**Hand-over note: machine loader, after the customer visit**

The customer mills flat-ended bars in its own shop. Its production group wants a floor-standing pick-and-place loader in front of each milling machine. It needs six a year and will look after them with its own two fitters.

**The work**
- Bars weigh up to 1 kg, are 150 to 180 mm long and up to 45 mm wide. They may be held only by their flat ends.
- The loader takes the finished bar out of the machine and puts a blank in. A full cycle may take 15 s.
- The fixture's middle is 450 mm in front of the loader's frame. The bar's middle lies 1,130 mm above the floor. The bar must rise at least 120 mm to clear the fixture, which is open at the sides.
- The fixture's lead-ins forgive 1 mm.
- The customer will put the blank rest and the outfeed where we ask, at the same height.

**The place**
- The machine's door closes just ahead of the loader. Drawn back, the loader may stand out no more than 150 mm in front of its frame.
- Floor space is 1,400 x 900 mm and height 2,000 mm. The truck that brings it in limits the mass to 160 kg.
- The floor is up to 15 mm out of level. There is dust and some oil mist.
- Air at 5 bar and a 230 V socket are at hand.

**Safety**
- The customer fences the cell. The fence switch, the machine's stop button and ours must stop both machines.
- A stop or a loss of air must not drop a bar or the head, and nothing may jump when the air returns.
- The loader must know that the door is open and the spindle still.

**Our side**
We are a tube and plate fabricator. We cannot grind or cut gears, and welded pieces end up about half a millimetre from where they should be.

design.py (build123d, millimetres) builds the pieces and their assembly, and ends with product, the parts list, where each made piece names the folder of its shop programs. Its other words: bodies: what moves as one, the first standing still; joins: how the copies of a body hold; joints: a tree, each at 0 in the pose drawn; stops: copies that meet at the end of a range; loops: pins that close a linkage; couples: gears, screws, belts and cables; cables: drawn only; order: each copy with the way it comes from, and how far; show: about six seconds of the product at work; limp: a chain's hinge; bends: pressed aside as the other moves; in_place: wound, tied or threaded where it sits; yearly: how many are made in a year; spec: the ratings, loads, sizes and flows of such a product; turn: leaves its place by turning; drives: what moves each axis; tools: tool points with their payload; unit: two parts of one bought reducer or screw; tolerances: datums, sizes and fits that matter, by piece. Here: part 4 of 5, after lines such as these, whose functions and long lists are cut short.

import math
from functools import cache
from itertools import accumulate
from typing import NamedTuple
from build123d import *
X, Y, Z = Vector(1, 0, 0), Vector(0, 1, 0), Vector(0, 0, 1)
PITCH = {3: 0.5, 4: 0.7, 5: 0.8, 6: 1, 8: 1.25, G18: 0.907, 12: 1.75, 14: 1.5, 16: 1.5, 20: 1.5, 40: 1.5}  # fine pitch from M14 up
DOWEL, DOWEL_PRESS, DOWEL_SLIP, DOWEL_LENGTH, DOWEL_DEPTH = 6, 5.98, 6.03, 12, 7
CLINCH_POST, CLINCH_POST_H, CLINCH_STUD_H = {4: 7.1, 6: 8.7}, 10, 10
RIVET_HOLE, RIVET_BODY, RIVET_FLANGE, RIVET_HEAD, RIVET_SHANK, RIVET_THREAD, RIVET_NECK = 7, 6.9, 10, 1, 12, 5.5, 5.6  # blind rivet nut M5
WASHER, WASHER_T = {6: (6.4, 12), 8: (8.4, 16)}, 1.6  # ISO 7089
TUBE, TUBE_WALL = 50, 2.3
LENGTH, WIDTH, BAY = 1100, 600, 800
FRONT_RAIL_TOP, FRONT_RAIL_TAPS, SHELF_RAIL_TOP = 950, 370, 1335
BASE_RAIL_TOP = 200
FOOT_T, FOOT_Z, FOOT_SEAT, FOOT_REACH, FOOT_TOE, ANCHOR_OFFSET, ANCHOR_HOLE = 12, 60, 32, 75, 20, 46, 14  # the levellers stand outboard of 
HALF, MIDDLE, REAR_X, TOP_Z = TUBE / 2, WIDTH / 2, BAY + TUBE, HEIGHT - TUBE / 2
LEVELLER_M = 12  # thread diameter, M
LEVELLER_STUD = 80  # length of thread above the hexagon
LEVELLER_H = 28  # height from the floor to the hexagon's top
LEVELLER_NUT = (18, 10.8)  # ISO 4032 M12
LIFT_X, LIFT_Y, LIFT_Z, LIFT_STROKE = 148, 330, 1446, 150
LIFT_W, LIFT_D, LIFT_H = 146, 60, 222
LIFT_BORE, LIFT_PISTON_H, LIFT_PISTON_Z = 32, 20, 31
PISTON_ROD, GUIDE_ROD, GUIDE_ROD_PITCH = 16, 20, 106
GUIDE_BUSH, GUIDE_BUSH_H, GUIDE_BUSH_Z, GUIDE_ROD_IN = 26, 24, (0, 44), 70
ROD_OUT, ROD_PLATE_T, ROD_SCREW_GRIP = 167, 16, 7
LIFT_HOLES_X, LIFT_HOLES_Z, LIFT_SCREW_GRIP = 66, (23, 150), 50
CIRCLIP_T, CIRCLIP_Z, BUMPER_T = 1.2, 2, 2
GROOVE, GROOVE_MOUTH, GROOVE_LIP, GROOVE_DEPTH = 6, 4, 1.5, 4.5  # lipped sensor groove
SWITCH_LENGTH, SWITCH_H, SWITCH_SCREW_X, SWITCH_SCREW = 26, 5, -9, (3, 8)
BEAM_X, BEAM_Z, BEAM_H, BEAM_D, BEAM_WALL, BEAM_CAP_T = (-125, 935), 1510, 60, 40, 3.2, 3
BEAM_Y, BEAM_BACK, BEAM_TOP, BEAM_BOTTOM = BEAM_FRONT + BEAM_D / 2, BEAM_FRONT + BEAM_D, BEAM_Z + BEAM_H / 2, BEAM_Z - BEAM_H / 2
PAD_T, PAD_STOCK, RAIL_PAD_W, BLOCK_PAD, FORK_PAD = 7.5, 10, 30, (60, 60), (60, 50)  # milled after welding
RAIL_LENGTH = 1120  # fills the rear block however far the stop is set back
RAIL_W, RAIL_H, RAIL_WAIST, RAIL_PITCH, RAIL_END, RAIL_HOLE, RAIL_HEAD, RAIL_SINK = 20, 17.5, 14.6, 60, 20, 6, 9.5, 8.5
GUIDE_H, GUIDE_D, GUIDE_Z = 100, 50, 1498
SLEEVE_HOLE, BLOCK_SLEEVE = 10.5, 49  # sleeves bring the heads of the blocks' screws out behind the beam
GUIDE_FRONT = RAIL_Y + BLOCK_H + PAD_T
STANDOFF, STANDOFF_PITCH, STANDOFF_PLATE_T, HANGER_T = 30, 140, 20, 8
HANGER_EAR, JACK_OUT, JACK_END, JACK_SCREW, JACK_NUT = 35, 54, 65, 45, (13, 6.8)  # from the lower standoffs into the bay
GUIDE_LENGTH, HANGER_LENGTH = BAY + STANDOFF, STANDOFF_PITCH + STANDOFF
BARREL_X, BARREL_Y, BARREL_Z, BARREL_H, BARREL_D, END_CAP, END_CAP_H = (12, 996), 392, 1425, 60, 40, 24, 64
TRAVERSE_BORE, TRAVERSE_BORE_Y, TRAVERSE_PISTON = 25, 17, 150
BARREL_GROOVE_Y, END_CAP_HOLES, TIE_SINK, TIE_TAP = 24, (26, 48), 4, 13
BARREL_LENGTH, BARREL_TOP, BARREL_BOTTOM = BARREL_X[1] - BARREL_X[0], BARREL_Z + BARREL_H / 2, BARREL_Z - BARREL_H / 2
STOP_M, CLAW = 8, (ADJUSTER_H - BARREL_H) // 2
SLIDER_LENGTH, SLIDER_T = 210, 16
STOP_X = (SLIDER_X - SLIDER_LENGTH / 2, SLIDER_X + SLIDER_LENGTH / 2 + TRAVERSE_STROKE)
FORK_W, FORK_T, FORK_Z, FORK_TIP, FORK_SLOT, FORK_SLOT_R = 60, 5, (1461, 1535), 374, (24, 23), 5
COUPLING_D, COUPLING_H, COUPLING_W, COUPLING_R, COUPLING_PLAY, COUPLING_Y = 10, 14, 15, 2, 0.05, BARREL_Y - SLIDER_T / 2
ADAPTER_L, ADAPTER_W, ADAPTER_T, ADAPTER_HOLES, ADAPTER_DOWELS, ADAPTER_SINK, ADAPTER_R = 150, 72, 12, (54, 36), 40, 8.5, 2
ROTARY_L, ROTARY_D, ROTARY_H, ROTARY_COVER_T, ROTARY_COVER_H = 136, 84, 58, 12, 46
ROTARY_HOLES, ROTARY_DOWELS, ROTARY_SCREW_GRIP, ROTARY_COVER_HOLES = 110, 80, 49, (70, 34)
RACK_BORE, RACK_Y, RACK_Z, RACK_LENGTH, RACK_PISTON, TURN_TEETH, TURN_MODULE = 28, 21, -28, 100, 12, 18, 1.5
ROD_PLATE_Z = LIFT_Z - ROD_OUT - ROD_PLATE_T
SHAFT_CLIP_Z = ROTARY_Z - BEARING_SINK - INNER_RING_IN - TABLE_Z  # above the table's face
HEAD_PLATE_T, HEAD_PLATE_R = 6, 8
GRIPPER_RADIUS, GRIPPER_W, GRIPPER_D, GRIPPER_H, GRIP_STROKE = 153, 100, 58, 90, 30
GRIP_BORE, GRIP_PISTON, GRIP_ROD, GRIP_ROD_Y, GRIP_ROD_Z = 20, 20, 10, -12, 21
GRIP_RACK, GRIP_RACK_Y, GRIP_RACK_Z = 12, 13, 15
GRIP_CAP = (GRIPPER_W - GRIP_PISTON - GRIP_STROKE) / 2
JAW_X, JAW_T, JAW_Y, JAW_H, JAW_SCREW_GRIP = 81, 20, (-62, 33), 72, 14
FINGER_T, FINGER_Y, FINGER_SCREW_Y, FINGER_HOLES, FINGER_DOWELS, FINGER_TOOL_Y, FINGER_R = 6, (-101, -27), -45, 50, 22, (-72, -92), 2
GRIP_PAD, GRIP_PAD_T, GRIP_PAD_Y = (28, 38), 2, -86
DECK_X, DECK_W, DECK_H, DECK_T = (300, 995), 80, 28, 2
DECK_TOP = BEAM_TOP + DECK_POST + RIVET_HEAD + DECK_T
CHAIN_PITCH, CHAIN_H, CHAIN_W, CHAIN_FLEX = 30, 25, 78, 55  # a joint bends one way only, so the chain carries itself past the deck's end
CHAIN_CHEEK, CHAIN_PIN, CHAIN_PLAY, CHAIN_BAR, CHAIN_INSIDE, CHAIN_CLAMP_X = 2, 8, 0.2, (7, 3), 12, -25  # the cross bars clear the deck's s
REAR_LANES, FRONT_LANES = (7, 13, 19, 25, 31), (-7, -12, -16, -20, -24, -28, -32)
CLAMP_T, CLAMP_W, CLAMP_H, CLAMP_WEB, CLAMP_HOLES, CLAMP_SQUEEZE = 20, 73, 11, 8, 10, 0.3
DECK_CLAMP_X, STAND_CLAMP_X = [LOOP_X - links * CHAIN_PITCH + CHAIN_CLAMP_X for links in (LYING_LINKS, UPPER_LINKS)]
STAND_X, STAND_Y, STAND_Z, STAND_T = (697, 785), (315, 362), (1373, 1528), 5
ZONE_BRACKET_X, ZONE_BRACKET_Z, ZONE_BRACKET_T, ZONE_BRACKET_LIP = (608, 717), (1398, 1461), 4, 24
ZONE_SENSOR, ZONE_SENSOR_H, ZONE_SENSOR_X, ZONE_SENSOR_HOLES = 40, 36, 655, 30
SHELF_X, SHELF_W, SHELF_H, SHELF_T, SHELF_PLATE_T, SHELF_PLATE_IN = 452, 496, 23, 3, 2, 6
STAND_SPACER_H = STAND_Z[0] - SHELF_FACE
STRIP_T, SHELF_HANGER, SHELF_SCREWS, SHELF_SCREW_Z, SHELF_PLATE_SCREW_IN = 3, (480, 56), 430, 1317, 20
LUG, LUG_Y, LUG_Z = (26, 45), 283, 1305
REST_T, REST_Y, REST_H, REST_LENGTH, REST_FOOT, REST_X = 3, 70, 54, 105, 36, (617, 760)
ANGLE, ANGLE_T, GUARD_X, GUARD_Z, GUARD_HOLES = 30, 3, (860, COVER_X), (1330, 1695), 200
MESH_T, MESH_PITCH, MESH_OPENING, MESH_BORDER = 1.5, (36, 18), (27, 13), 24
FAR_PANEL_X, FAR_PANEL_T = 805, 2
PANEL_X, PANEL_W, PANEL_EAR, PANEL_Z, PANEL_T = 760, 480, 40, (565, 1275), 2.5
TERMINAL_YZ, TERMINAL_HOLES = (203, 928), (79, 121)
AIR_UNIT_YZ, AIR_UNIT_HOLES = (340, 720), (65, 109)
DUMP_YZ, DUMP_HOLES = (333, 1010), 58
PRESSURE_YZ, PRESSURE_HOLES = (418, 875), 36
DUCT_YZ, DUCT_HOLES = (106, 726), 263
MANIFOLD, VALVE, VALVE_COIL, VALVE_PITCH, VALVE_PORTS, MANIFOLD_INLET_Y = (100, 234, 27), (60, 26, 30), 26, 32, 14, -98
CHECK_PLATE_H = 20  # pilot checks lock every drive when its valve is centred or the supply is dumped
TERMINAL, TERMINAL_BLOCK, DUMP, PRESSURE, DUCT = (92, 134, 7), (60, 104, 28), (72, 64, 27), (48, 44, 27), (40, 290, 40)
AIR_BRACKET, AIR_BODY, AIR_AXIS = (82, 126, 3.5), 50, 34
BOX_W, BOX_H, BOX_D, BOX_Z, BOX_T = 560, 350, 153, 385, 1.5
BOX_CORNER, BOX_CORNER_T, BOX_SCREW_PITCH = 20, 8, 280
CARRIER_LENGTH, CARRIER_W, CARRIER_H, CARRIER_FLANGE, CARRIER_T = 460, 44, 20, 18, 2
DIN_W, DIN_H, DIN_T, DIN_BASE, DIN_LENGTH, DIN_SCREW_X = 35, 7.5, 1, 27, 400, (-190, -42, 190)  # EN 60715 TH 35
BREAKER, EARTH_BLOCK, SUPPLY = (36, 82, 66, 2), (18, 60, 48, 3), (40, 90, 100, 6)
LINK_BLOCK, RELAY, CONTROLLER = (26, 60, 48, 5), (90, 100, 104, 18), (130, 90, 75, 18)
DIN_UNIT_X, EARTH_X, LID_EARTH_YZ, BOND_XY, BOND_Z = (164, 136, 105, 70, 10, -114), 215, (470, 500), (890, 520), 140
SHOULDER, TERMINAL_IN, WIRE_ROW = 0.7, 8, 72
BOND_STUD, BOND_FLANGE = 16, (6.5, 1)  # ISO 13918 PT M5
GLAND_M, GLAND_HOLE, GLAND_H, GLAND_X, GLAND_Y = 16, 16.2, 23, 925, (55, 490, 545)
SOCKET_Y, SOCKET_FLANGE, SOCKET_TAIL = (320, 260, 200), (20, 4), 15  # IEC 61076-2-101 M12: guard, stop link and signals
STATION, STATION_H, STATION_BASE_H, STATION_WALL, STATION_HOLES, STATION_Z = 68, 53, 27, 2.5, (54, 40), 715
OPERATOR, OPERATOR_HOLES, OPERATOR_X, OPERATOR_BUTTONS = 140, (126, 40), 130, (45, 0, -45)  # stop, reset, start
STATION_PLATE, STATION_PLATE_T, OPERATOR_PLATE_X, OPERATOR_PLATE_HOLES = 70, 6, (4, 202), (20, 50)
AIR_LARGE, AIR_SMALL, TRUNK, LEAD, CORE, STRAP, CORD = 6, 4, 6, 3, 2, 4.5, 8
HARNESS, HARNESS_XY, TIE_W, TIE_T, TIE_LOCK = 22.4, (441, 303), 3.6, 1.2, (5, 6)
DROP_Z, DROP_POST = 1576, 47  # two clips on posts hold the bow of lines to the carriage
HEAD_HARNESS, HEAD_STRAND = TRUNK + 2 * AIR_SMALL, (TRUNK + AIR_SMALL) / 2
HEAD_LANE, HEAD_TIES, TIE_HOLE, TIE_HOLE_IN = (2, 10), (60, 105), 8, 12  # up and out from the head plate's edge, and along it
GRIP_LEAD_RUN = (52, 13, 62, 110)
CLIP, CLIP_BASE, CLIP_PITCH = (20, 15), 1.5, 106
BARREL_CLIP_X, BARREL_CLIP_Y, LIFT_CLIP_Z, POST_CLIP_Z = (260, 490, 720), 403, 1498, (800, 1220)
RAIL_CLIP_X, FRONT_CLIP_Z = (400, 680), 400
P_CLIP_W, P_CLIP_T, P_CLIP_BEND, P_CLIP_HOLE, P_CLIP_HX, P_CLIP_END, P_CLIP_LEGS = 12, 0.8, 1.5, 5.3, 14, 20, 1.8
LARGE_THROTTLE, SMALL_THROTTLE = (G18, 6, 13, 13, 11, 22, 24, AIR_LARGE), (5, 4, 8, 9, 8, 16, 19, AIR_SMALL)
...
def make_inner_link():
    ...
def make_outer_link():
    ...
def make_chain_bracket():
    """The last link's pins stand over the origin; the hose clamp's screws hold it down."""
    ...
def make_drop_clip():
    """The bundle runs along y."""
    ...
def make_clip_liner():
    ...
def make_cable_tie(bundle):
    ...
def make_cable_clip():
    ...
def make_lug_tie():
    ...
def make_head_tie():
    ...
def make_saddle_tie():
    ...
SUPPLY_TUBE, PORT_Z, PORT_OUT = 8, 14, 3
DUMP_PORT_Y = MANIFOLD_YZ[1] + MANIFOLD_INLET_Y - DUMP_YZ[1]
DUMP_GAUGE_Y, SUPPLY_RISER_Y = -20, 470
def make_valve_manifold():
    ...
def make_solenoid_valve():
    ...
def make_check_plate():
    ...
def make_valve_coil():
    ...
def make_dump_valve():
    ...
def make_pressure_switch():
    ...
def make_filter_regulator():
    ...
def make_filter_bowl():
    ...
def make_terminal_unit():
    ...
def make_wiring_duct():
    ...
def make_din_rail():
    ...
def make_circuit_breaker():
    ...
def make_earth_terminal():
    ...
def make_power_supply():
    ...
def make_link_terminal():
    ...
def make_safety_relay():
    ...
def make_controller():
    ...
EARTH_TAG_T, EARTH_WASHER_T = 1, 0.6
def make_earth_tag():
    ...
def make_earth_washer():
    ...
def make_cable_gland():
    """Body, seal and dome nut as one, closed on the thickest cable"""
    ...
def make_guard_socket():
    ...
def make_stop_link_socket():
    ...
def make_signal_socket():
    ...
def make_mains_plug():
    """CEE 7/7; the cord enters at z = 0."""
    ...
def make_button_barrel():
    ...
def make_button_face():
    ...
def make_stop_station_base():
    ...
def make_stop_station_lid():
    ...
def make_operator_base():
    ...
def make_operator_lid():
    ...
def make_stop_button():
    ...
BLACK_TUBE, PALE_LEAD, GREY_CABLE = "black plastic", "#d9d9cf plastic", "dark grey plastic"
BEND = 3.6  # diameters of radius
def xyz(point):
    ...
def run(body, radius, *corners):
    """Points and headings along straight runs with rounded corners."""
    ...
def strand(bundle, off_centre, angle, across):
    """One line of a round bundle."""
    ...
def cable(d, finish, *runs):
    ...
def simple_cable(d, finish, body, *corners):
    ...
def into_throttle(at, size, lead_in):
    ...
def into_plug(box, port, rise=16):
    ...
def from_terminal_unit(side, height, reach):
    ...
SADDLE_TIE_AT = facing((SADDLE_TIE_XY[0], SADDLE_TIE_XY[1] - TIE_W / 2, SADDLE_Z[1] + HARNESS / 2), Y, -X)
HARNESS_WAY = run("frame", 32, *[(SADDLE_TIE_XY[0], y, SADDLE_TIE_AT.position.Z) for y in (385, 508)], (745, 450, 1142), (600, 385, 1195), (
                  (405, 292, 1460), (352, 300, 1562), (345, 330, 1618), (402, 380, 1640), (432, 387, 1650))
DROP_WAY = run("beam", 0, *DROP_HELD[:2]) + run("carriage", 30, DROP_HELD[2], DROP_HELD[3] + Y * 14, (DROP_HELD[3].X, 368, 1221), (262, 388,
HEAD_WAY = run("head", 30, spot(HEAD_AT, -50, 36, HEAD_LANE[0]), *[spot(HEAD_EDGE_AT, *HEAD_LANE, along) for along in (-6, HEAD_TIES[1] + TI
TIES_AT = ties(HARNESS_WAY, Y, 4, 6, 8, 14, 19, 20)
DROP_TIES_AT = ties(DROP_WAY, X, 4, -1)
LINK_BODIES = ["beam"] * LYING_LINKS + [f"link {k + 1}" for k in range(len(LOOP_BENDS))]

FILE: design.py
DECK_END, BEAM_LANE_Z, END_TURN_X = DECK_CLAMP_X - CLAMP_T / 2, BEAM_TOP + TUBE_WALL + AIR_LARGE / 2, BARREL_X[1] + 62
CLIP_RUN_X, CLIP_LANE = (BARREL_CLIP_X[0] - 20, BARREL_CLIP_X[-1] + 20), CLIP_BASE + AIR_LARGE / 2


def harness_line(d, start, angle, lane, *onward):
    """A line from the valve panel to the front of the hose deck, and onward; the lane is its place across the chain."""
    on_deck, on_arm = [[spot(at, x, lane, d / 2) for x in pair(CLAMP_T)] for at in CLAMPS_AT]
    in_chain = [(body, spot(at, CHAIN_PITCH / 2, lane, 0), axis_of(at, -X)) for body, at in zip(LINK_BODIES, LINKS_AT)]
    return cable(d, BLACK_TUBE, run("frame", BEND * d, *start), strand(HARNESS_WAY, AIR_LARGE if d == AIR_LARGE else (HARNESS - d) / 2, angle, Z),
                 run("frame", 0, *on_arm), in_chain[::-1], run("beam", 0, *on_deck[::-1]), *onward)


def from_valve(valve, port):
    return [spot(MANIFOLD_AT, MANIFOLD[0] / 2 + x, pair(VALVE_PORTS, VALVE_Y[valve])[port], PORT_Z) for x in (-PORT_OUT, 2 * PORT_OUT)]


def deck_lane(d, lane, x):
    return Vector(x, BEAM_Y + lane, DECK_TOP + CHAIN_CHEEK + d / 2)


def off_deck(d, lane, *corners):
    return run("beam", BEND * d, deck_lane(d, lane, DECK_END), deck_lane(d, lane, corners[0]), *corners[1:])[1:]


# A tee in the line that lowers the lift pilots the check valve on its other port.
LIFT_TUBE_ENDS = [into_throttle(at, LARGE_THROTTLE, 31) for at in LARGE_THROTTLES_AT[2:]]
TEE_RUN = LIFT_TUBE_ENDS[1][0] - deck_lane(AIR_LARGE, REAR_LANES[1], LIFT_TUBE_ENDS[1][0].X)
TEE_AT = facing(LIFT_TUBE_ENDS[1][0] - TEE_RUN / 3, X.cross(TEE_RUN), TEE_RUN)
PILOT_END = spot(LARGE_THROTTLES_AT[2], Vector(PILOT_PORT) - X * AIR_SMALL)
TEE_TUBES = [simple_cable(AIR_LARGE, BLACK_TUBE, "beam", spot(TEE_AT, AIR_LARGE, 0, 0), *LIFT_TUBE_ENDS[1]),
             simple_cable(AIR_SMALL, BLACK_TUBE, "beam", *[spot(TEE_AT, 0, 0, z) for z in (AIR_LARGE, 90)], (TEE_AT.position.X, PILOT_END.Y, PILOT_END.Z), PILOT_END)]


def lift_tube(k):
    lane, ends = REAR_LANES[k], (LIFT_TUBE_ENDS[0], [spot(TEE_AT, -AIR_LARGE, 0, 0)])[k]
    return harness_line(AIR_LARGE, from_valve(3, k), 60 * k + 240, lane, off_deck(AIR_LARGE, lane, ends[0].X, *ends))


def traverse_tube(k):
    """Back along the beam and round the barrel's rear end, where the slider never comes."""
    lane, y, z = REAR_LANES[3 + k], BEAM_Y + 8 + k * AIR_LARGE, BARREL_Z - END_CAP_H / 2 - LARGE_THROTTLE[4]
    under = [(END_TURN_X, BARREL_Y + 4, z - 4), (STOP_X[1], BARREL_Y + 4, z - 4), *[(x, BARREL_CLIP_Y - LEAD / 2, BARREL_BOTTOM - CLIP_LANE) for x in CLIP_RUN_X[::-1]]]
    ends = into_throttle(LARGE_THROTTLES_AT[k], LARGE_THROTTLE, 28)
    return harness_line(AIR_LARGE, from_valve(4, k), 60 * k, lane, off_deck(AIR_LARGE, lane, 270, (270, y, BEAM_LANE_Z), (END_TURN_X, y, BEAM_LANE_Z), *under * (k == 0), *ends))


def turn_tube(k):
    angle, ends = 60 * k, into_throttle(SMALL_THROTTLES_AT[k], SMALL_THROTTLE, 16)
    return harness_line(AIR_SMALL, from_valve(2, k), 30 + angle, FRONT_LANES[1 + k], strand(DROP_WAY, HEAD_STRAND, angle, X),
                        run("carriage", BEND * AIR_SMALL, (212, 400, 1222 + 5 * k), *[(ends[0].X, 384, 1206)] * (k == 0), *ends))


def grip_tube(k):
    angle, ends = 120 + 60 * k, into_throttle(SMALL_THROTTLES_AT[2 + k], SMALL_THROTTLE, 14)
    out = GRIPPER_RADIUS + GRIPPER_D / 2 + (8, 16)[k % 2]
    corners = [spot(HEAD_AT, x, y, 2) for x, y in ((-42, -out), (40, -out), (out, -40))][:1 + 2 * (k // 2)]
    along = strand(HEAD_WAY, HEAD_STRAND, angle, Z)
    return harness_line(AIR_SMALL, from_valve(1 - k // 2, k % 2), 30 + angle, FRONT_LANES[3 + k], strand(DROP_WAY, HEAD_STRAND, angle, X), along,
                        run("head", BEND * AIR_SMALL, along[-1][1], *corners, *ends)[1:])


def trunk(box):
    ends = [spot(SENSOR_BOXES_AT[box], SENSOR_BOX[0] / 2 + x, 0, SENSOR_BOX[2] / 2) for x in (36, 6)]
    start = [*from_terminal_unit(1, 30 + 10 * box, 40), (806, 276 + 6 * box, 1015), (814, 284 + 6 * box, 1050)]
    if box == 0:
        return harness_line(TRUNK, start, 120, REAR_LANES[2], off_deck(TRUNK, REAR_LANES[2], 280, *ends))
    return harness_line(TRUNK, start, 180, FRONT_LANES[0], DROP_WAY, HEAD_WAY, run("head", BEND * TRUNK, HEAD_WAY[-1][1], spot(HEAD_AT, -48, -172, 12), *ends)[1:])


def traverse_lead(k):
    at, y, z = SWITCHES_AT[k], BEAM_Y - 10 - k * LEAD, BEAM_TOP + TUBE_WALL + LEAD / 2
    start = [spot(at, SWITCH_LENGTH / 2 + x, 0, SWITCH_H / 2) for x in (0, 15)]
    clipped = [(x, BARREL_CLIP_Y + AIR_LARGE / 2, BARREL_BOTTOM - CLIP_LANE) for x in (CLIP_RUN_X[0], STOP_X[1] - 80)]
    return simple_cable(LEAD, PALE_LEAD, "beam", *start, *clipped * (k == 0), *[(x, BARREL_Y + 31 - k * LEAD, BARREL_BOTTOM - 8) for x in (STOP_X[1] - 40, END_TURN_X)],
                        (END_TURN_X, y, z), (245, y, z), (220, y, into_plug(0, 6)[0].Z), *into_plug(0, 6 + k))


def over_lift(x, port):
    """From the lift cylinder's face over its top to the sensor box on the beam."""
    top = LIFT_Z + LIFT_H + 14
    return [(x, LIFT_Y - LIFT_D / 2 - CLIP_LANE, top), *into_plug(0, port, top - BEAM_TOP - SENSOR_PORTS[port].Z)]


def lift_lead(k):
    start = spot(SWITCHES_AT[2 + k], SWITCH_LENGTH / 2, 0, SWITCH_H / 2)
    return simple_cable(LEAD, PALE_LEAD, "beam", start, *over_lift(start.X, 2 + 2 * k))


def turn_lead(k):
    start, corner = [spot(SWITCHES_AT[4 + k], SWITCH_LENGTH / 2 + x, 0, SWITCH_H / 2) for x in (0, 14 + 10 * k)]
    x = pair(2 * LEAD, LIFT_X)[k]
    return cable(LEAD, PALE_LEAD, run("carriage", BEND * LEAD, start, corner, (corner.X - 12 * k, corner.Y - 2, ROD_PLATE_Z + ROD_PLATE_T)),
                 run("beam", BEND * LEAD, (x, LIFT_Y - LIFT_D / 2 - CLIP_LANE, LIFT_CLIP_Z - 10), *over_lift(x, 3 + 2 * k)))


def grip_lead(k):
    """The spare length hangs in a loop that clears the front rail"""
    start, corner = [spot(SWITCHES_AT[6 + k], SWITCH_LENGTH / 2 + x, 0, SWITCH_H / 2) for x in (0, GRIP_LEAD_RUN[k])]
    low, riser = Vector(corner.X, corner.Y, FRONT_RAIL_TOP + 20), spot(HEAD_AT, 107 + 3 * k, -116 + 3 * k, 0)
    toward = Vector(riser.X - low.X, riser.Y - low.Y).normalized()
    return simple_cable(LEAD, PALE_LEAD, "head", start, corner, low, low + toward * 26, riser - Z * (GRIPPER_H + 10), riser + Z * 45, *into_plug(1, 7 - 2 * k))


ZONE_LEAD = cable(LEAD, PALE_LEAD, run("frame", BEND * LEAD, *from_terminal_unit(1, 20, 44), (830, 284, 1050)), HARNESS_WAY[:11],
                  run("frame", 15, (*HARNESS_XY, SHELF_RAIL_TOP), (*HARNESS_XY, 1366), (510, 312, 1368), (590, 330, 1394), *[spot(ZONE_SENSOR_AT, 0, ZONE_SENSOR / 2 + y, ZONE_SENSOR_H / 2) for y in (17, 0)]))

# Shop air passes the shut-off valve, filter regulator and dump valve to the valve island; the pressure sensor reads the dump valve's outlet.
SUPPLY_TUBES = [simple_cable(SUPPLY_TUBE, BLACK_TUBE, "frame", *corners) for corners in (
    [*[spot(AIR_UNIT_AT, x, 0, AIR_AXIS) for x in (AIR_BODY / 2, SUPPLY_RISER_Y - AIR_UNIT_YZ[0])], *[spot(DUMP_AT, x, DUMP_PORT_Y, PORT_Z) for x in (SUPPLY_RISER_Y - DUMP_YZ[0], DUMP[0] / 2)]],
    [spot(PRESSURE_AT, 0, PRESSURE[1] / 2, PORT_Z), *[spot(DUMP_AT, x, DUMP_GAUGE_Y, PORT_Z) for x in (PRESSURE_YZ[0] - DUMP_YZ[0], DUMP[0] / 2)]],
    [spot(DUMP_AT, -DUMP[0] / 2, DUMP_PORT_Y, PORT_Z), spot(MANIFOLD_AT, MANIFOLD[0] / 2, MANIFOLD_INLET_Y, PORT_Z)],
)]


def terminal(at, size, side, pole):
    """A terminal of a unit on the DIN rail, and the wire's way out of it to the row above or below."""
    x, y, z = (pole + 0.5) * size[0] / size[3] - size[0] / 2, side * (size[1] / 2 - TERMINAL_IN), SHOULDER * size[2]
    return [spot(at, p) for p in ((x, y, z - 3), (x, y, z + 12), (x, side * WIRE_ROW, z + 12))]


def breaker(side, pole):
    return terminal(BREAKER_AT, BREAKER, side, pole)


def supply(side, pole):
    return terminal(SUPPLY_AT, SUPPLY, side, pole)


def relay(side, pole):
    return terminal(RELAY_AT, RELAY, side, pole)


def controller(side, pole):
    return terminal(CONTROLLER_AT, CONTROLLER, side, pole)


def earth_block(side, pole):
    return terminal(EARTH_BLOCK_AT, EARTH_BLOCK, side, pole)


def earth_tag(k, side):
    return [spot(EARTH_POINTS_AT[k], 0, side * 11, z) for z in (EARTH_WASHER_T + EARTH_TAG_T, 24)]


def link_block(side, pole):
    return terminal(LINK_BLOCK_AT, LINK_BLOCK, side, pole)


def gland(k, *heights):
    return [spot(GLANDS_AT[k], 0, 0, z) for z in heights]


SHEATH_END = -30
PANEL_CORES, OPERATOR_CORES, MAINS_CORES, STOP_CORES = [gland(k, SHEATH_END, 2 * SHEATH_END) for k in range(len(GLANDS_AT))]
GUARD_PINS, STOP_LINK_PINS, SIGNAL_PINS = [[spot(at, 0, 0, z) for z in (-SOCKET_TAIL, 2 * SHEATH_END)] for at in SOCKETS_AT]
LIVE, NEUTRAL, EARTH, PLUS, MINUS = "brown plastic", "light blue plastic", "green plastic", "red plastic", "dark blue plastic"


def stop_channel(k):
    """From the safety relay through both stop buttons, the guard's switch and the served machine's stop button, and back."""
    return [(relay(1, 2 + 2 * k), OPERATOR_CORES), (OPERATOR_CORES, link_block(1, 2 * k)), (link_block(-1, 2 * k), STOP_CORES), (STOP_CORES, link_block(-1, 2 * k + 1)),
            (link_block(1, 2 * k + 1), GUARD_PINS), (GUARD_PINS, STOP_LINK_PINS), (STOP_LINK_PINS, relay(1, 3 + 2 * k))]


BOX_WIRES = [simple_cable(CORE, colour, "frame", *start, *end[::-1]) for colour, start, end in (
    (LIVE, MAINS_CORES, breaker(1, 0)), (NEUTRAL, MAINS_CORES, breaker(1, 1)), (LIVE, breaker(-1, 0), supply(-1, 3)), (NEUTRAL, breaker(-1, 1), supply(-1, 2)),  # mains
    (EARTH, MAINS_CORES, earth_block(1, 2)), (EARTH, earth_block(-1, 0), supply(-1, 4)), (EARTH, earth_block(1, 0), supply(1, 5)),  # earth: cord, power supply, 0 V
    (EARTH, earth_block(-1, 2), earth_tag(0, -1) + [spot(CARRIER_AT, EARTH_X, -WIRE_ROW, 50)]), (EARTH, earth_block(1, 1), earth_tag(1, -1)),  # box, lid
    (PLUS, supply(1, 0), relay(1, 7)), (MINUS, supply(1, 3), relay(1, 6)), (PLUS, supply(1, 2), controller(1, 17)), (MINUS, supply(1, 4), controller(1, 16)),  # 24 V
    *[(PLUS, supply(1, 1), relay(1, pole)) for pole in (8, 9, 10)], (PLUS, relay(-1, 8), controller(-1, 17)),  # three contacts: the first feeds the outputs,
    *[(PLUS, relay(1, pole), PANEL_CORES) for pole in (11, 12)], (MINUS, supply(1, 3), PANEL_CORES),  # the others a coil each of the dump valve
    *[(PLUS, relay(1, pole), STOP_LINK_PINS) for pole in range(13, 17)],  # two more stop the served machine
    (PLUS, relay(-1, 0), controller(-1, 16)), (PLUS, relay(-1, 1), controller(-1, 15)),  # the last reports to an input
    *[(PLUS, *wire) for k in (0, 1) for wire in stop_channel(k)],
    (PLUS, relay(1, 0), OPERATOR_CORES), (PLUS, OPERATOR_CORES, link_block(1, 4)), (PLUS, link_block(1, 4), PANEL_CORES), (PLUS, PANEL_CORES, relay(1, 1)),  # reset, through the spool monitors
    *[(PLUS, OPERATOR_CORES, controller(1, pole)) for pole in (14, 15)],  # start
    *[(PLUS, SIGNAL_PINS, controller(1, pole)) for pole in (*range(6, 14), 17)], (MINUS, SIGNAL_PINS, controller(1, 16)),  # hand-over signals and their supply
)]
EARTH_STRAP = simple_cable(STRAP, EARTH, "frame", *earth_tag(2, 1), *earth_tag(3, 1)[::-1])  # 4 mm2
GUIDE_LANE, POST_LANE, BASE_LANE_Z = GUIDE_FRONT + GUIDE_D + CLIP_LANE, WIDTH + CLIP_LANE, BASE_RAIL_TOP - HALF
PANEL_CABLES = [simple_cable(d, GREY_CABLE, "frame", *corners) for d, corners in (
    (CORD, [*[spot(CONTROLLER_AT, -50, CONTROLLER[1] / 2 + y, 25) for y in (0, 35)], *gland(0, -60, 70), *[spot(DUCT_AT, 0, y, 20) for y in (-50, TERMINAL_YZ[1] - DUCT_YZ[1])], from_terminal_unit(-1, 0, 0)[0]]),
    (CORD, [*from_terminal_unit(-1, 35, 70), *[spot(MANIFOLD_AT, -MANIFOLD[0] / 2 - x, VALVE_Y[0], PORT_Z) for x in (50, 12)]]),
    (AIR_SMALL, [*from_terminal_unit(1, 0, 40), *[spot(DUMP_AT, -x, 0, DUMP[2] + 17) for x in (38, 20)]]),
    (AIR_SMALL, [*from_terminal_unit(1, -30, 40), *[spot(PRESSURE_AT, -x, 0, PRESSURE[2] + 12) for x in (50, 12)]]),
    (TRUNK, [*gland(1, SHEATH_END, 70), (REAR_X + 30, POST_LANE, 680), *[(BAY + HALF, POST_LANE, z) for z in (POST_CLIP_Z[0] - 50, POST_CLIP_Z[1] + 40)], *[(BAY - 15, POST_LANE, z) for z in (1320, 1400)],
             *[(x, GUIDE_LANE, GUIDE_Z) for x in (RAIL_CLIP_X[1] + 50, RAIL_CLIP_X[0] - 50)], *[spot(OPERATOR_AT, OPERATOR_BUTTONS[2] - x, 0, STATION_BASE_H / 2) for x in (80, 11)]]),
    (TRUNK, [*gland(3, SHEATH_END, 70), *[(x, -CLIP_LANE, BASE_LANE_Z) for x in (REAR_X + 30, HALF)], (HALF, -CLIP_LANE, FRONT_CLIP_Z + 50), *[spot(STATION_AT, 0, -y, STATION_BASE_H / 2) for y in (100, 18)]]),
    (CORD, [*gland(2, SHEATH_END, 70), gland(2, 70)[0] + Y * 85, *[spot(PLUG_AT, 0, 0, z) for z in (-70, 0)]]),
)]
CABLES = [*[line(k) for line in (traverse_tube, lift_tube, turn_tube, trunk, traverse_lead, lift_lead, turn_lead) for k in (0, 1)],
          *[line(k) for line in (grip_tube, grip_lead) for k in range(4)], ZONE_LEAD, *TEE_TUBES, *SUPPLY_TUBES, *PANEL_CABLES, EARTH_STRAP, *BOX_WIRES]


if __name__ == "__main__":
    assembly = Compound(children=[
        NEAR_FRONT_AT * make_near_front_post(),  # Near front post-1
        FAR_FRONT_AT * make_far_front_post(),  # Far front post-1
        NEAR_REAR_AT * make_near_rear_post(),  # Near rear post-1
        FAR_REAR_AT * make_far_rear_post(),  # Far rear post-1
        NEAR_RAIL_AT * make_near_top_rail(),  # Near top rail-1
        FAR_RAIL_AT * make_far_top_rail(),  # Far top rail-1
        FRONT_TOP_AT * make_front_top_rail(),  # Front top rail-1
        REAR_TOP_AT * make_rear_top_rail(),  # Rear top rail-1
        FRONT_RAIL_AT * make_front_rail(),  # Front rail-1
        *[at * make_cross_rail() for at in CROSS_RAILS_AT],  # Cross rail
        SHELF_RAIL_AT * make_shelf_rail(),  # Shelf rail-1
        *[Pos(REAR_X / 2, y, BASE_RAIL_TOP - HALF) * make_base_rail() for y in (HALF, WIDTH - HALF)],  # Base rail
        *[at * make_foot_plate() for at in FEET_AT],  # Foot plate
        *[at * make_leveller_stud() for at in LEVELLERS_AT],  # Leveller stud
        *[at * make_leveller_base() for at in LEVELLERS_AT],  # Leveller base
        *[at * make_leveller_pad() for at in LEVELLERS_AT],  # Leveller pad
        *[at * Pos(0, 0, FOOT_Z - LEVELLER_H - LEVELLER_NUT[1]) * make_nut(LEVELLER_M, *LEVELLER_NUT) for at in LEVELLERS_AT],  # Leveller nut
        *[Pos(p) * make_standoff() for p in STANDOFF_SEATS],  # Standoff
        *[facing(p, -Y, X) * make_standoff_plate() for p in HANGER_FIX.shifted(STANDOFF_PLATE_T).points],  # Standoff plate
        *[at * make_jack_block() for at in JACK_BLOCKS_AT],  # Jack block
        STATION_PLATE_AT * make_station_plate(),  # Station plate-1
        EARTH_POINTS_AT[3] * Pos(0, 0, -BOND_FLANGE[1]) * make_bond_stud(),  # Bond stud-1
        *[at * make_rivet_nut() for _, at in FRAME_NUT_SEATS],  # Frame rivet nut

        GUIDE_AT * make_guide_beam(),  # Guide beam-1
        *[at * make_hanger() for at in HANGERS_AT],  # Hanger
        *[at * make_block_pad() for at in BLOCK_PADS_AT],  # Block pad
        FORK_PAD_AT * make_fork_pad(),  # Fork pad-1
        *[at * make_hex_screw(8, JACK_SCREW, JACK_NUT[0], 5.3) for at in JACK_FIX.seats(JACK_SCREW - (HANGER_LENGTH - GUIDE_H) / 2)],  # Jack screw
        *[at * make_nut(8, *JACK_NUT) for at in JACK_FIX.seats(0)],  # Jack nut
        *[at * make_washer(8) for at in HANGER_FIX.seats(HANGER_T) + EAR_FIX.seats(STANDOFF_PLATE_T)],  # Hanger washer
        *[at * make_cap_screw(8, 30) for at in HANGER_FIX.seats(HANGER_T + WASHER_T) + EAR_FIX.seats(STANDOFF_PLATE_T + WASHER_T)],  # Hanger screw
        *[at * make_rail_block() for at in BLOCKS_AT],  # Rail block

        *[at * make_block_sleeve() for at in BLOCK_FIX.seats(PAD_T + BEAM_WALL)],  # Block sleeve
        *[at * make_cap_screw(5, 65) for at in BLOCK_FIX.seats(PAD_T + BEAM_WALL + BLOCK_SLEEVE)],  # Block screw
        FORK_AT * make_coupling_fork(),  # Coupling fork-1
        *[at * make_cap_screw(6, 12) for at in FORK_FIX.seats(FORK_T)],  # Fork screw
        Pos(*COUPLING_FIX.points) * make_coupling_bush(),  # Coupling bush-1
        Pos(*COUPLING_FIX.points) * make_coupling_block(),  # Coupling block-1
        *[at * make_washer(6) for at in COUPLING_FIX.seats(COUPLING_H)],  # Coupling washer
        *[at * make_cap_screw(6, 30) for at in COUPLING_FIX.seats(COUPLING_H + WASHER_T)],  # Coupling screw

        BEAM_AT * make_sliding_beam(),  # Sliding beam-1
        *[facing((x, BEAM_Y, BEAM_Z), way, Y) * make_beam_cap() for x, way in zip(BEAM_X, (X, -X))],  # Beam cap
        RAIL_PAD_AT * make_rail_pad(),  # Rail pad-1
        LIFT_PLATE_AT * make_lift_plate(),  # Lift plate-1
        *[at * make_cylinder_foot() for at in CYLINDER_FEET_AT],  # Cylinder foot
        SENSOR_BOXES_AT[0] * Pos(0, 0, -SENSOR_PAD_T) * make_sensor_pad(),  # Sensor pad-1
        *[at * make_deck_post() for at in DECK_POSTS_AT],  # Deck post
        RAIL_AT * make_profile_rail(),  # Profile rail-1
        *[at * make_cap_screw(5, 16) for at in RAIL_FIX.seats(RAIL_H - RAIL_SINK)],  # Rail screw
        BARREL_AT * make_traverse_barrel(),  # Traverse barrel-1
        *[at * make_traverse_end_cap() for at in END_CAPS_AT],  # Traverse end cap
        *[at * make_cap_screw(4, 30) for fix in END_CAP_FIXES for at in fix.seats(END_CAP - TIE_SINK)],  # End cap screw
        *[at * make_set_screw(5, 6) for fix in PORT_PLUG_FIXES for at in fix.seats(0)],  # Port plug
        *[SLIDER_AT * at * make_sealing_band() for at in BANDS_AT],  # Sealing band
        SLIDER_AT * make_traverse_slider(),  # Traverse slider-1
        *[SLIDER_AT * facing((x, TRAVERSE_BORE_Y, 0), X, Y) * make_piston_seal(TRAVERSE_BORE) for x in TRAVERSE_SEAL_X],  # Traverse seal
        *[at * make_stroke_adjuster() for at in ADJUSTERS_AT],  # Stroke adjuster
        SPACER_AT * make_adjuster_spacer(),  # Adjuster spacer-1
        *[at * make_set_screw(5, CLAW) for fix in ADJUSTER_FIXES for at in fix.seats(0)],  # Adjuster screw
        *[at * make_stop_bolt() for at in STOP_BOLTS_AT],  # Stop bolt
        *[at * make_shock_absorber() for at in ABSORBERS_AT],  # Shock absorber
        *[at * Pos(0, 0, ABSORBER_LENGTH) * make_absorber_cap() for at in ABSORBERS_AT],  # Absorber cap
        *[at * make_hex_screw(5, 10, 8, 3.5) for at in BARREL_FIX.seats(BEAM_WALL)],  # Barrel screw
        *[Pos(p) * make_hammer_nut() for p in BARREL_FIX.points],  # Barrel nut

        LIFT_AT * make_lift_body(),  # Lift body-1
        *[LIFT_AT * Pos(x, 0, z) * make_guide_bush() for x in pair(GUIDE_ROD_PITCH) for z in GUIDE_BUSH_Z],  # Guide bush
        LIFT_AT * Pos(0, 0, ROD_COVER_Z[0]) * make_rod_cover(),  # Rod cover-1
        LIFT_AT * Pos(0, 0, ROD_COVER_Z[0] + 1) * make_rod_seal(),  # Rod seal-1
        LIFT_AT * Pos(0, 0, HEAD_COVER_Z[0]) * make_head_cover(),  # Head cover-1
        *[LIFT_AT * Pos(0, 0, z) * make_cover_circlip() for z in (CIRCLIP_Z, HEAD_COVER_Z[1])],  # Cover circlip
        *[LIFT_AT * Pos(0, 0, z) * make_lift_bumper() for z in (ROD_COVER_Z[1], HEAD_COVER_Z[0] - BUMPER_T)],  # Lift bumper
        *[at * make_cap_screw(8, 60) for at in LIFT_FIX.seats(LIFT_SCREW_GRIP)],  # Lift screw
        *[at * make_dowel() for at in LIFT_PINS.seats(-DOWEL_LENGTH / 2)],  # Lift dowel
        LIFT_PISTON_AT * make_lift_piston(),  # Lift piston-1
        LIFT_PISTON_AT * Pos(0, 0, LIFT_SEAL_Z) * make_piston_seal(LIFT_BORE),  # Lift seal-1
        LIFT_PISTON_AT * Pos(0, 0, LIFT_MAGNET_Z) * make_piston_magnet(),  # Piston magnet-1
        Pos(ROD_FIX.points[0]) * make_piston_rod(),  # Piston rod-1
        *[Pos(p) * make_guide_rod() for p in ROD_FIX.points[1:]],  # Guide rod
        ROD_PLATE_AT * make_rod_plate(),  # Rod plate-1
        *[at * make_cap_screw(8, 20) for at in ROD_FIX.seats(ROD_SCREW_GRIP)],  # Rod screw

        ROTARY_AT * make_rotary_adapter(),  # Rotary adapter-1
        *[at * make_cap_screw(8, 16) for at in ADAPTER_FIX.seats(ADAPTER_T - ADAPTER_SINK)],  # Adapter screw
        *[at * make_dowel() for pins in (ADAPTER_PINS, ROTARY_PINS) for at in pins.seats(-DOWEL_LENGTH / 2)],  # Adapter dowel
        ROTARY_AT * make_rotary_body(),  # Rotary body-1
        PORT_COVER_AT * make_rotary_port_cover(),  # Rotary port cover-1
        STOP_COVER_AT * make_rotary_stop_cover(),  # Rotary stop cover-1
        *[at * make_cap_screw(4, 16) for fix in COVER_FIXES for at in fix.seats(ROTARY_COVER_T - TIE_SINK)],  # Cover screw
        *[ROTARY_AT * facing((RACK_STOP_X, y, RACK_Z), X, Z) * make_rotary_absorber() for y in pair(-2 * RACK_Y)],  # Rotary absorber
        *[at * make_rotary_rack() for at in RACKS_AT],  # Rotary rack
        *[at * facing((x, 0, 0), X, Y) * make_piston_seal(RACK_BORE) for at in RACKS_AT for x in RACK_SEAL_X],  # Rack seal
        *[at * make_bearing_outer_ring() for at in BEARINGS_AT],  # Bearing outer ring
        *[at * make_bearing_inner_ring() for at in BEARINGS_AT],  # Bearing inner ring
        HEAD_AT * make_rotary_table(),  # Rotary table-1
        HEAD_AT * Pos(0, 0, SHAFT_CLIP_Z) * make_table_circlip(),  # Table circlip-1
        *[at * make_cap_screw(8, 60) for at in ROTARY_FIX.seats(ROTARY_SCREW_GRIP)],  # Rotary screw

        HEAD_PLATE_AT * make_head_plate(),  # Head plate-1
        *[at * make_cap_screw(6, 16) for at in TABLE_FIX.seats(HEAD_PLATE_T)],  # Table screw
        *[at * make_dowel() for pins in (TABLE_PIN, GRIPPER_PINS) for at in pins.seats(-DOWEL_LENGTH / 2)],  # Head dowel
        *[at * make_gripper_body() for at in GRIPPERS_AT],  # Gripper body
        *[at * facing((GRIPPER_W / 2 - GRIP_CAP, GRIP_ROD_Y, z), X, Y) * make_gripper_cap() for at in SIDES_AT for z in pair(2 * GRIP_ROD_Z)],  # Gripper cap
        *[at * facing((-GRIPPER_W / 2, GRIP_RACK_Y, z), X, Y) * make_gripper_bush() for at in SIDES_AT for z in pair(2 * GRIP_RACK_Z)],  # Gripper bush
        *[at * make_gear_cover() for at in GRIP_PINIONS_AT],  # Gear cover
        *[at * make_needle_bearing() for at in GRIP_PINIONS_AT],  # Needle bearing
        *[at * make_gripper_pinion() for at in GRIP_PINIONS_AT],  # Gripper pinion
        *[at * make_gripper_jaw() for at in JAWS_AT],  # Gripper jaw
        *[at * Pos(0, GRIP_ROD_Y, -GRIP_ROD_Z) * make_gripper_piston() for at in JAWS_AT],  # Gripper piston
        *[at * facing((GRIP_PISTON_X - SEAL_W / 2, GRIP_ROD_Y, -GRIP_ROD_Z), X, Y) * make_piston_seal(GRIP_BORE) for at in JAWS_AT],  # Gripper seal
        *[at * Pos(0, GRIP_RACK_Y, GRIP_RACK_Z) * make_gripper_rack() for at in JAWS_AT],  # Gripper rack
        *[at * make_cap_screw(6, 25) for fix in JAW_FIXES for at in fix.seats(JAW_SCREW_GRIP)],  # Jaw screw
        *[at * make_cap_screw(6, 16) for at in GRIPPER_FIX.seats(HEAD_PLATE_T)],  # Gripper screw
        *[at * make_finger() for at in FINGERS_AT],  # Finger
        *[at * facing((-JAW_T, GRIP_PAD_Y, 0), X, Y) * make_finger_pad() for at in JAWS_AT],  # Finger pad
        *[at * make_cap_screw(6, 16) for fix in FINGER_FIXES for at in fix.seats(FINGER_T)],  # Finger screw
        *[at * make_dowel() for pins in FINGER_PINS for at in pins.seats(-DOWEL_LENGTH / 2)],  # Finger dowel

        *[LARGE_THROTTLES_AT[k] * make_cylinder_throttle() for k in (0, 1, 3)],  # Cylinder throttle
        COLLARS_AT[1] * make_release_collar(),  # Release collar-1
        LARGE_THROTTLES_AT[2] * make_lift_check(),  # Lift check-1
        COLLARS_AT[0] * make_release_collar(),  # Check collar-1
        TEE_AT * make_pilot_tee(),  # Pilot tee-1
        *[at * make_head_throttle() for at in SMALL_THROTTLES_AT],  # Head throttle
        *[at * make_cylinder_switch() for at in SWITCHES_AT],  # Cylinder switch
        *[at * Pos(SWITCH_SCREW_X, 0, SWITCH_SCREW[1] - GROOVE_DEPTH) * make_set_screw(*SWITCH_SCREW) for at in SWITCHES_AT],  # Switch screw
        *[at * make_sensor_box() for at in SENSOR_BOXES_AT],  # Sensor box
        *[at * make_cap_screw(4, 25) for at in SENSOR_BOX_FIX.seats(SENSOR_BOX[2])],  # Sensor box screw
        *[at * make_cable_clip() for at in CLIPS_AT],  # Cable clip
        *[at * make_cable_tie(HARNESS) for at in TIES_AT],  # Cable tie
        *[at * make_cable_tie(HEAD_HARNESS) for at in DROP_TIES_AT],  # Drop tie
        facing(DROP_FIX.points[0], X, Z) * make_hammer_nut(),  # Drop nut-1
        *[at * make_drop_post() for at in DROP_FIX.seats(0)],  # Drop post
        *[at * make_drop_clip() for at in DROP_CLIPS_AT],  # Drop clip
        *[at * make_clip_liner() for at in DROP_CLIPS_AT],  # Clip liner
        *[at * make_cap_screw(5, 55) for at in DROP_FIX.seats(DROP_POST + P_CLIP_LEGS)],  # Drop screw
        *[HEAD_EDGE_AT * Pos(*HEAD_LANE, along - TIE_W / 2) * make_head_tie() for along in HEAD_TIES],  # Head tie
        Pos(*HARNESS_XY, LUG_Z + LUG[1] / 3) * make_lug_tie(),  # Lug tie-1
        SADDLE_TIE_AT * make_saddle_tie(),  # Saddle tie-1

        DECK_AT * make_hose_deck(),  # Hose deck-1
        *[at * make_rivet_nut() for at in DECK_FIX.seats(-RIVET_HEAD)],  # Deck rivet nut
        *[at * make_clinch_nut(4) for at in DECK_NUT_FIX.nuts(DECK_T)],  # Deck nut
        *[at * make_button_screw(5, 16) for at in DECK_FIX.seats(DECK_T)],  # Deck screw
        *[at * make_chain_bracket() for at in CHAIN_ENDS_AT],  # Chain bracket
        *[at * make_inner_link() for at in LINKS_AT[::2]],  # Inner link
        *[at * make_outer_link() for at in LINKS_AT[1::2]],  # Outer link
        *[at * make_hose_clamp() for at in CLAMPS_AT],  # Hose clamp
        *[at * make_cap_screw(4, 20) for at in CLAMP_FIX.seats(CLAMP_H)],  # Clamp screw
        STAND_AT * make_hose_stand(),  # Hose stand-1
        *[Pos(p) * make_stand_spacer() for p in STAND_FIX.shifted(STAND_SPACER_H).points],  # Stand spacer
        *[at * make_cap_screw(5, 25) for at in STAND_FIX.seats(STAND_T)],  # Stand screw
        ARM_AT * make_hose_arm(),  # Hose arm-1
        *[at * make_cap_screw(5, 10) for at in ARM_FIX.seats(STAND_T)],  # Arm screw
        *[at * make_button_screw(4, 6) for at in FLANGE_FIX.seats(0)],  # Flange screw
        ZONE_BRACKET_AT * make_sensor_bracket(),  # Sensor bracket-1
        *[at * make_button_screw(4, 8) for at in ZONE_BRACKET_FIX.seats(ZONE_BRACKET_T)],  # Sensor bracket screw
        ZONE_SENSOR_AT * make_zone_sensor(),  # Zone sensor-1
        *[at * make_cap_screw(4, 40) for at in ZONE_SENSOR_FIX.seats(ZONE_SENSOR_H)],  # Zone sensor screw

        SHELF_AT * make_shelf(),  # Shelf-1
        SHELF_HANGER_AT * make_shelf_hanger(),  # Shelf hanger-1
        *[at * make_clinch_nut(5) for fix in SHELF_NUT_FIXES for at in fix.nuts(SHELF_T)],  # Shelf nut
        *[at * make_clinch_nut(4) for at in SHELF_PLATE_FIX.nuts(SHELF_T)],  # Shelf plate nut
        facing((SHELF_X + SHELF_T, LUG_Y, LUG_Z + LUG[1] / 2), X, Y) * make_harness_lug(),  # Harness lug-1
        *[at * make_cap_screw(5, 16) for at in SHELF_FIX.seats(STRIP_T)],  # Shelf screw
        SHELF_PLATE_AT * make_shelf_plate(),  # Shelf plate-1
        *[at * make_button_screw(4, 8) for at in SHELF_PLATE_FIX.seats(SHELF_PLATE_T)],  # Shelf plate screw
        RESTS_AT[0] * make_eared_bracket(),  # Eared bracket-1
        RESTS_AT[1] * make_corner_bracket(),  # Corner bracket-1
        *[at * make_cap_screw(5, 10) for at in REST_FIX.seats(REST_T)],  # Bracket screw

        *[at * make_cap_screw(5, 16) for at in GUARD_FIX.seats(0)],  # Guard screw
        *[at * make_guard_bar() for at in GUARD_BARS_AT],  # Guard bar
        *[at * make_guard_upright() for at in GUARD_UPRIGHTS_AT],  # Guard upright
        *[at * make_guard_tab() for at in TABS_AT],  # Guard tab
        facing(GUARD_MID + Y * ANGLE_T, Y, X) * make_side_mesh(),  # Side mesh-1
        *[at * make_cap_screw(5, 16) for at in TAB_FIX.seats(STRIP_T)],  # Tab screw
        REAR_MESH_AT * make_rear_mesh(),  # Rear mesh-1
        *[at * make_button_screw(5, 16) for at in MESH_TOP_FIX.seats(MESH_T)],  # Mesh top screw
        *[at * make_button_screw(5, 8) for fix in (MESH_SHELF_FIX, MESH_NEAR_FIX, MESH_FAR_FIX) for at in fix.seats(MESH_T)],  # Mesh screw
        *[at * make_clinch_nut(5) for at in MESH_NEAR_FIX.nuts(ANGLE_T) + MESH_FAR_FIX.nuts(FAR_PANEL_T)],  # Mesh nut
        FAR_PANEL_AT * make_far_panel(),  # Far panel-1
        *[at * make_button_screw(5, 16) for at in FAR_PANEL_FIX.seats(FAR_PANEL_T)],  # Far panel screw
        STATION_AT * make_stop_station_base(),  # Stop station base-1
        STATION_AT * Pos(0, 0, STATION_BASE_H) * make_stop_station_lid(),  # Stop station lid-1
        STATION_AT * Pos(0, 0, STATION_H) * make_stop_button(),  # Stop button-1
        OPERATOR_PLATE_AT * make_operator_plate(),  # Operator plate-1
        *[at * make_cap_screw(5, 20) for at in OPERATOR_PLATE_FIX.seats(STATION_PLATE_T)],  # Operator plate screw
        OPERATOR_AT * make_operator_base(),  # Operator base-1
        OPERATOR_AT * Pos(0, 0, STATION_BASE_H) * make_operator_lid(),  # Operator lid-1
        BUTTONS_AT[0] * make_stop_button(),  # Operator stop button-1
        *[at * make_button_barrel() for at in BUTTONS_AT[1:]],  # Button barrel
        BUTTONS_AT[1] * make_button_face(),  # Reset button-1
        BUTTONS_AT[2] * make_button_face(),  # Start button-1
        *[at * make_button_screw(4, 8) for fix in (STATION_FIX, OPERATOR_FIX) for at in fix.seats(STATION_WALL)],  # Station screw

        PANEL_AT * make_valve_panel(),  # Valve panel-1

        *[at * make_clinch_post(4) for fix in PANEL_POST_FIXES for at in fix.seats(-CLINCH_POST_H)],  # Panel standoff
        *[at * make_clinch_post(6) for at in AIR_UNIT_FIX.seats(-CLINCH_POST_H)],  # Regulator standoff
        SADDLE_AT * make_harness_saddle(),  # Harness saddle-1
        *[at * make_button_screw(4, 8) for at in SADDLE_FIX.seats(STRIP_T)],  # Saddle screw
        *[at * make_button_screw(5, 16) for at in PANEL_FIX.seats(PANEL_T)],  # Panel screw
        MANIFOLD_AT * make_valve_manifold(),  # Valve manifold-1
        *[at * Pos(0, 0, -CHECK_PLATE_H) * make_check_plate() for at in VALVES_AT],  # Check plate
        *[at * make_solenoid_valve() for at in VALVES_AT],  # Solenoid valve
        *[at * Pos(x, 0, 0) * make_valve_coil() for at in VALVES_AT for x in pair(VALVE[0] + VALVE_COIL)],  # Valve coil
        DUMP_AT * make_dump_valve(),  # Dump valve-1
        PRESSURE_AT * make_pressure_switch(),  # Pressure switch-1
        *[at * make_button_screw(4, 35) for fix, size in ((MANIFOLD_FIX, MANIFOLD), (DUMP_FIX, DUMP), (PRESSURE_FIX, PRESSURE)) for at in fix.seats(size[2])],  # Valve screw
        AIR_UNIT_AT * make_filter_regulator(),  # Filter regulator-1
        AIR_UNIT_AT * facing((0, -AIR_BODY / 2, AIR_AXIS), -Y, X) * make_filter_bowl(),  # Filter bowl-1
        *[at * make_cap_screw(6, 12) for at in AIR_UNIT_FIX.seats(AIR_BRACKET[2])],  # Regulator screw
        TERMINAL_AT * make_terminal_unit(),  # Terminal unit-1
        *[at * make_button_screw(4, 12) for at in TERMINAL_FIX.seats(TERMINAL[2])],  # Terminal screw
        DUCT_AT * make_wiring_duct(),  # Wiring duct-1
        *[at * make_button_screw(4, 8) for at in DUCT_FIX.seats(3)],  # Duct screw

        BOX_AT * make_control_box(),  # Control box-1
        *[BOX_AT * facing((x, 0, BOX_T), X, Y) * make_box_side() for x in (-BOX_W / 2, BOX_W / 2 - BOX_T)],  # Box side
        CARRIER_AT * make_rail_carrier(),  # Rail carrier-1
        *[at * make_box_corner() for at in LID_FIX.seats(-BOX_CORNER_T)],  # Box corner
        *[at * make_button_screw(5, 16) for at in BOX_FIX.seats(BOX_T)],  # Box screw
        *[at * make_clinch_nut(4) for at in DIN_FIX.nuts(CARRIER_T)],  # Carrier nut
        CARRIER_AT * make_din_rail(),  # DIN rail-1
        *[at * make_button_screw(4, 6) for at in DIN_FIX.seats(DIN_T)],  # DIN rail screw
        *[at * Pos(0, 0, -thick) * make_clinch_stud() for at, thick in zip(EARTH_POINTS_AT, (CARRIER_T, BOX_T, BOX_T))],  # Earth stud
        *[at * make_earth_washer() for at in EARTH_POINTS_AT],  # Earth washer
        *[at * Pos(0, 0, EARTH_WASHER_T) * make_earth_tag() for at in EARTH_POINTS_AT],  # Earth tag
        *[at * Pos(0, 0, EARTH_WASHER_T + EARTH_TAG_T) * make_nut(5, 8, 4.7) for at in EARTH_POINTS_AT],  # Earth nut
        BREAKER_AT * make_circuit_breaker(),  # Circuit breaker-1
        EARTH_BLOCK_AT * make_earth_terminal(),  # Earth terminal-1
        SUPPLY_AT * make_power_supply(),  # Power supply-1
        LINK_BLOCK_AT * make_link_terminal(),  # Link terminal-1
        RELAY_AT * make_safety_relay(),  # Safety relay-1
        CONTROLLER_AT * make_controller(),  # Controller-1
        *[at * make_cable_gland() for at in GLANDS_AT],  # Cable gland
        SOCKETS_AT[0] * make_guard_socket(),  # Guard socket-1
        SOCKETS_AT[1] * make_stop_link_socket(),  # Stop link socket-1
        SOCKETS_AT[2] * make_signal_socket(),  # Signal socket-1
        *[at * Pos(0, 0, -BOX_T - 5) * make_nut(GLAND_M, 22, 5) for at in SOCKETS_AT + GLANDS_AT],  # Gland nut
        PLUG_AT * make_mains_plug(),  # Mains plug-1
        LID_AT * make_box_lid(),  # Box lid-1
        LID_AT * Pos(0, 0, BOX_T) * make_lid_gasket(),  # Lid gasket-1
        *[at * make_button_screw(4, 6) for at in LID_FIX.seats(BOX_T)],  # Lid screw
    ])


# The bill of materials

S235, DC01, STAINLESS, ALUMINIUM, PROFILE, C45 = "mild steel S235", "steel DC01", "stainless steel 304", "aluminium 6061-T6", "aluminium 6063-T6", "steel C45"
TURNING_STEEL, BEARING_STEEL, BRONZE, NBR = "free-cutting steel 11SMnPb30", "bearing steel 100Cr6", "sintered bronze", "rubber NBR"
GREEN, BLACK, BLACKENED, ANODISED, ZINC, GROUND = "#a8d2bf paint", "black paint", "blackened steel", "aluminium", "zinc steel", "ground steel"
RUBBER, WHITE, GREY, DARK = "black rubber", "white plastic", "light grey plastic", "black plastic"

LEVELLER = "swivel levelling foot M12 x 80 with a rubber sole, 60 across, 500 kg"
RAIL = f"profile rail and carriage 20, standard, {RAIL_LENGTH} long, 17.8 kN"
RODLESS = f"rodless air cylinder, bore 25, stroke {BARREL_LENGTH - SLIDER_LENGTH}, with stroke adjusters, spacer and shock absorbers, 8 bar"
GUIDED = "guided air cylinder, bore 32, stroke 150, plain bearings, 10 bar"
ROTARY = "rotary table air cylinder, double rack and pinion, bore 28, 90 degrees, with shock absorbers for a load of 1.1 J, 8.3 N m at 5 bar"  # its bearings take 12 N m of tilt
GRIPPER = "wide parallel air gripper with rack and pinion, bore 20, stroke 60, 118 N at 5 bar"
ISLAND = "valve island, two 5/3 pressure-centre, one 5/3 exhaust-centre and two 5/2 double solenoid valves, all on double pilot check plates with bleed buttons, 24 V 1 W"
LIFT_CHECK = "meter-out throttle valve with pilot check and bleed button, elbow, G1/8, 6 mm push-in"
CHAIN = f"energy chain {CHAIN_H} x {CHAIN_W}, pitch {CHAIN_PITCH}, {len(LINKS_AT)} links, with end brackets"
P_CLIP = "P-clip 14 mm, band 12 wide, rubber-lined steel, M5"
STOP_STATION = "emergency stop button in a box, mushroom head 40, 2 NC, 24 V 2 A"
AIR_UNIT = "filter regulator G1/4 with gauge and lockable shut-off valve, 0.5 to 8.5 bar"
OPERATOR_STATION = "control station in a box, emergency stop button 2 NC and two push buttons 1 NO, 24 V 2 A"
GLAND = "nickel-plated gland M16 x 1.5 for cable of 5 to 9 mm, IP68"


def thread(male, d, start, end):
    return {"male": male, "d": d, "pitch": PITCH[d], "from": xyz(start), "to": xyz(end)}


def tapped(holes):
    return [thread(False, h.d, h.at, h.at + h.along * h.depth) for h in holes if h.kind == "tap"]


def made(count, material, finish, holes=()):
    return count, {"material": material, "finish": finish, "threads": tapped(holes)}


def bought(count, name, material=None, finish=None, **more):
    return count, {"bought": name, "material": material, "finish": finish, **more}


def fasteners(name, *fixes, finish=BLACKENED):
    return bought(sum(len(fix.points) for fix in fixes), name, finish={"ISO2338": GROUND, **dict.fromkeys(("ISO4032", "CLINCH", "STANDOFF", "STUD"), ZINC)}.get(name.split()[0], finish))


def rivet_nuts(count):
    return bought(count, "blind rivet nut M5, flat head, sheet 0.5-3, steel", ZINC, ZINC, grams=1.96, threads=[thread(False, 5, Z * (RIVET_THREAD - RIVET_SHANK), Z * -RIVET_SHANK)])


def hammer_nuts(count):
    return bought(count, "hammer nut for T-slot 6, M5, steel", S235, ZINC, threads=[thread(False, 5, *[Z * z for z in HAMMER_NUT_Z])])


def connector(pins, rating):
    return bought(1, f"M12 panel socket with leads, coding A, {pins} pins, {rating}", "brass C360", "nickel", grams=21, threads=[thread(True, GLAND_M, Vector(), Z * -SOCKET_TAIL)])


# Screws in the guide beam and in all that moves are set with medium thread locker.
DOWEL_PIN = f"ISO2338 {DOWEL}x{DOWEL_LENGTH}"
PIECES = {
    "Near front post": made(1, S235, GREEN, NEAR_FRONT_POST_HOLES),
    "Far front post": made(1, S235, GREEN, FAR_FRONT_POST_HOLES),
    "Near rear post": made(1, S235, GREEN, NEAR_REAR_POST_HOLES),
    "Far rear post": made(1, S235, GREEN, FAR_REAR_POST_HOLES),
    "Near top rail": made(1, S235, GREEN, NEAR_TOP_RAIL_HOLES),
    "Far top rail": made(1, S235, GREEN, FAR_TOP_RAIL_HOLES),
    "Front top rail": made(1, S235, GREEN),
    "Rear top rail": made(1, S235, GREEN, REAR_TOP_RAIL_HOLES),
    "Front rail": made(1, S235, GREEN, FRONT_RAIL_HOLES),
    "Cross rail": made(2, S235, GREEN),
    "Shelf rail": made(1, S235, GREEN, SHELF_RAIL_HOLES),
    "Base rail": made(2, S235, GREEN),
    "Foot plate": made(4, S235, GREEN, FOOT_PLATE_HOLES),
    "Standoff": made(4, S235, GREEN),
    "Standoff plate": made(2, S235, GREEN, STANDOFF_PLATE_HOLES),
    "Jack block": made(2, S235, GREEN, JACK_BLOCK_HOLES),
    "Station plate": made(1, S235, GREEN, STATION_PLATE_HOLES),
    "Bond stud": bought(1, "weld stud M5 x 16, ISO 13918 PT, steel 4.8, copper plated", S235, "copper plated steel", grams=2.12, threads=[thread(True, 5, Z * 2, Z * BOND_STUD)]),
    "Leveller stud": bought(4, LEVELLER, S235, ZINC, grams=95, threads=[thread(True, LEVELLER_M, Vector(), Z * LEVELLER_STUD)]),
    "Leveller base": bought(4, LEVELLER, "PA6", DARK, grams=15),
    "Leveller pad": bought(4, LEVELLER, NBR, RUBBER),
    "Leveller nut": bought(4, f"ISO4032 M{LEVELLER_M}"),
    "Frame rivet nut": rivet_nuts(len(FRAME_NUT_SEATS)),

    "Guide beam": made(1, S235, GREEN),
    "Hanger": made(2, S235, GREEN, HANGER_HOLES),
    "Block pad": made(2, S235, GREEN),
    "Fork pad": made(1, S235, GREEN, FORK_PAD_HOLES),
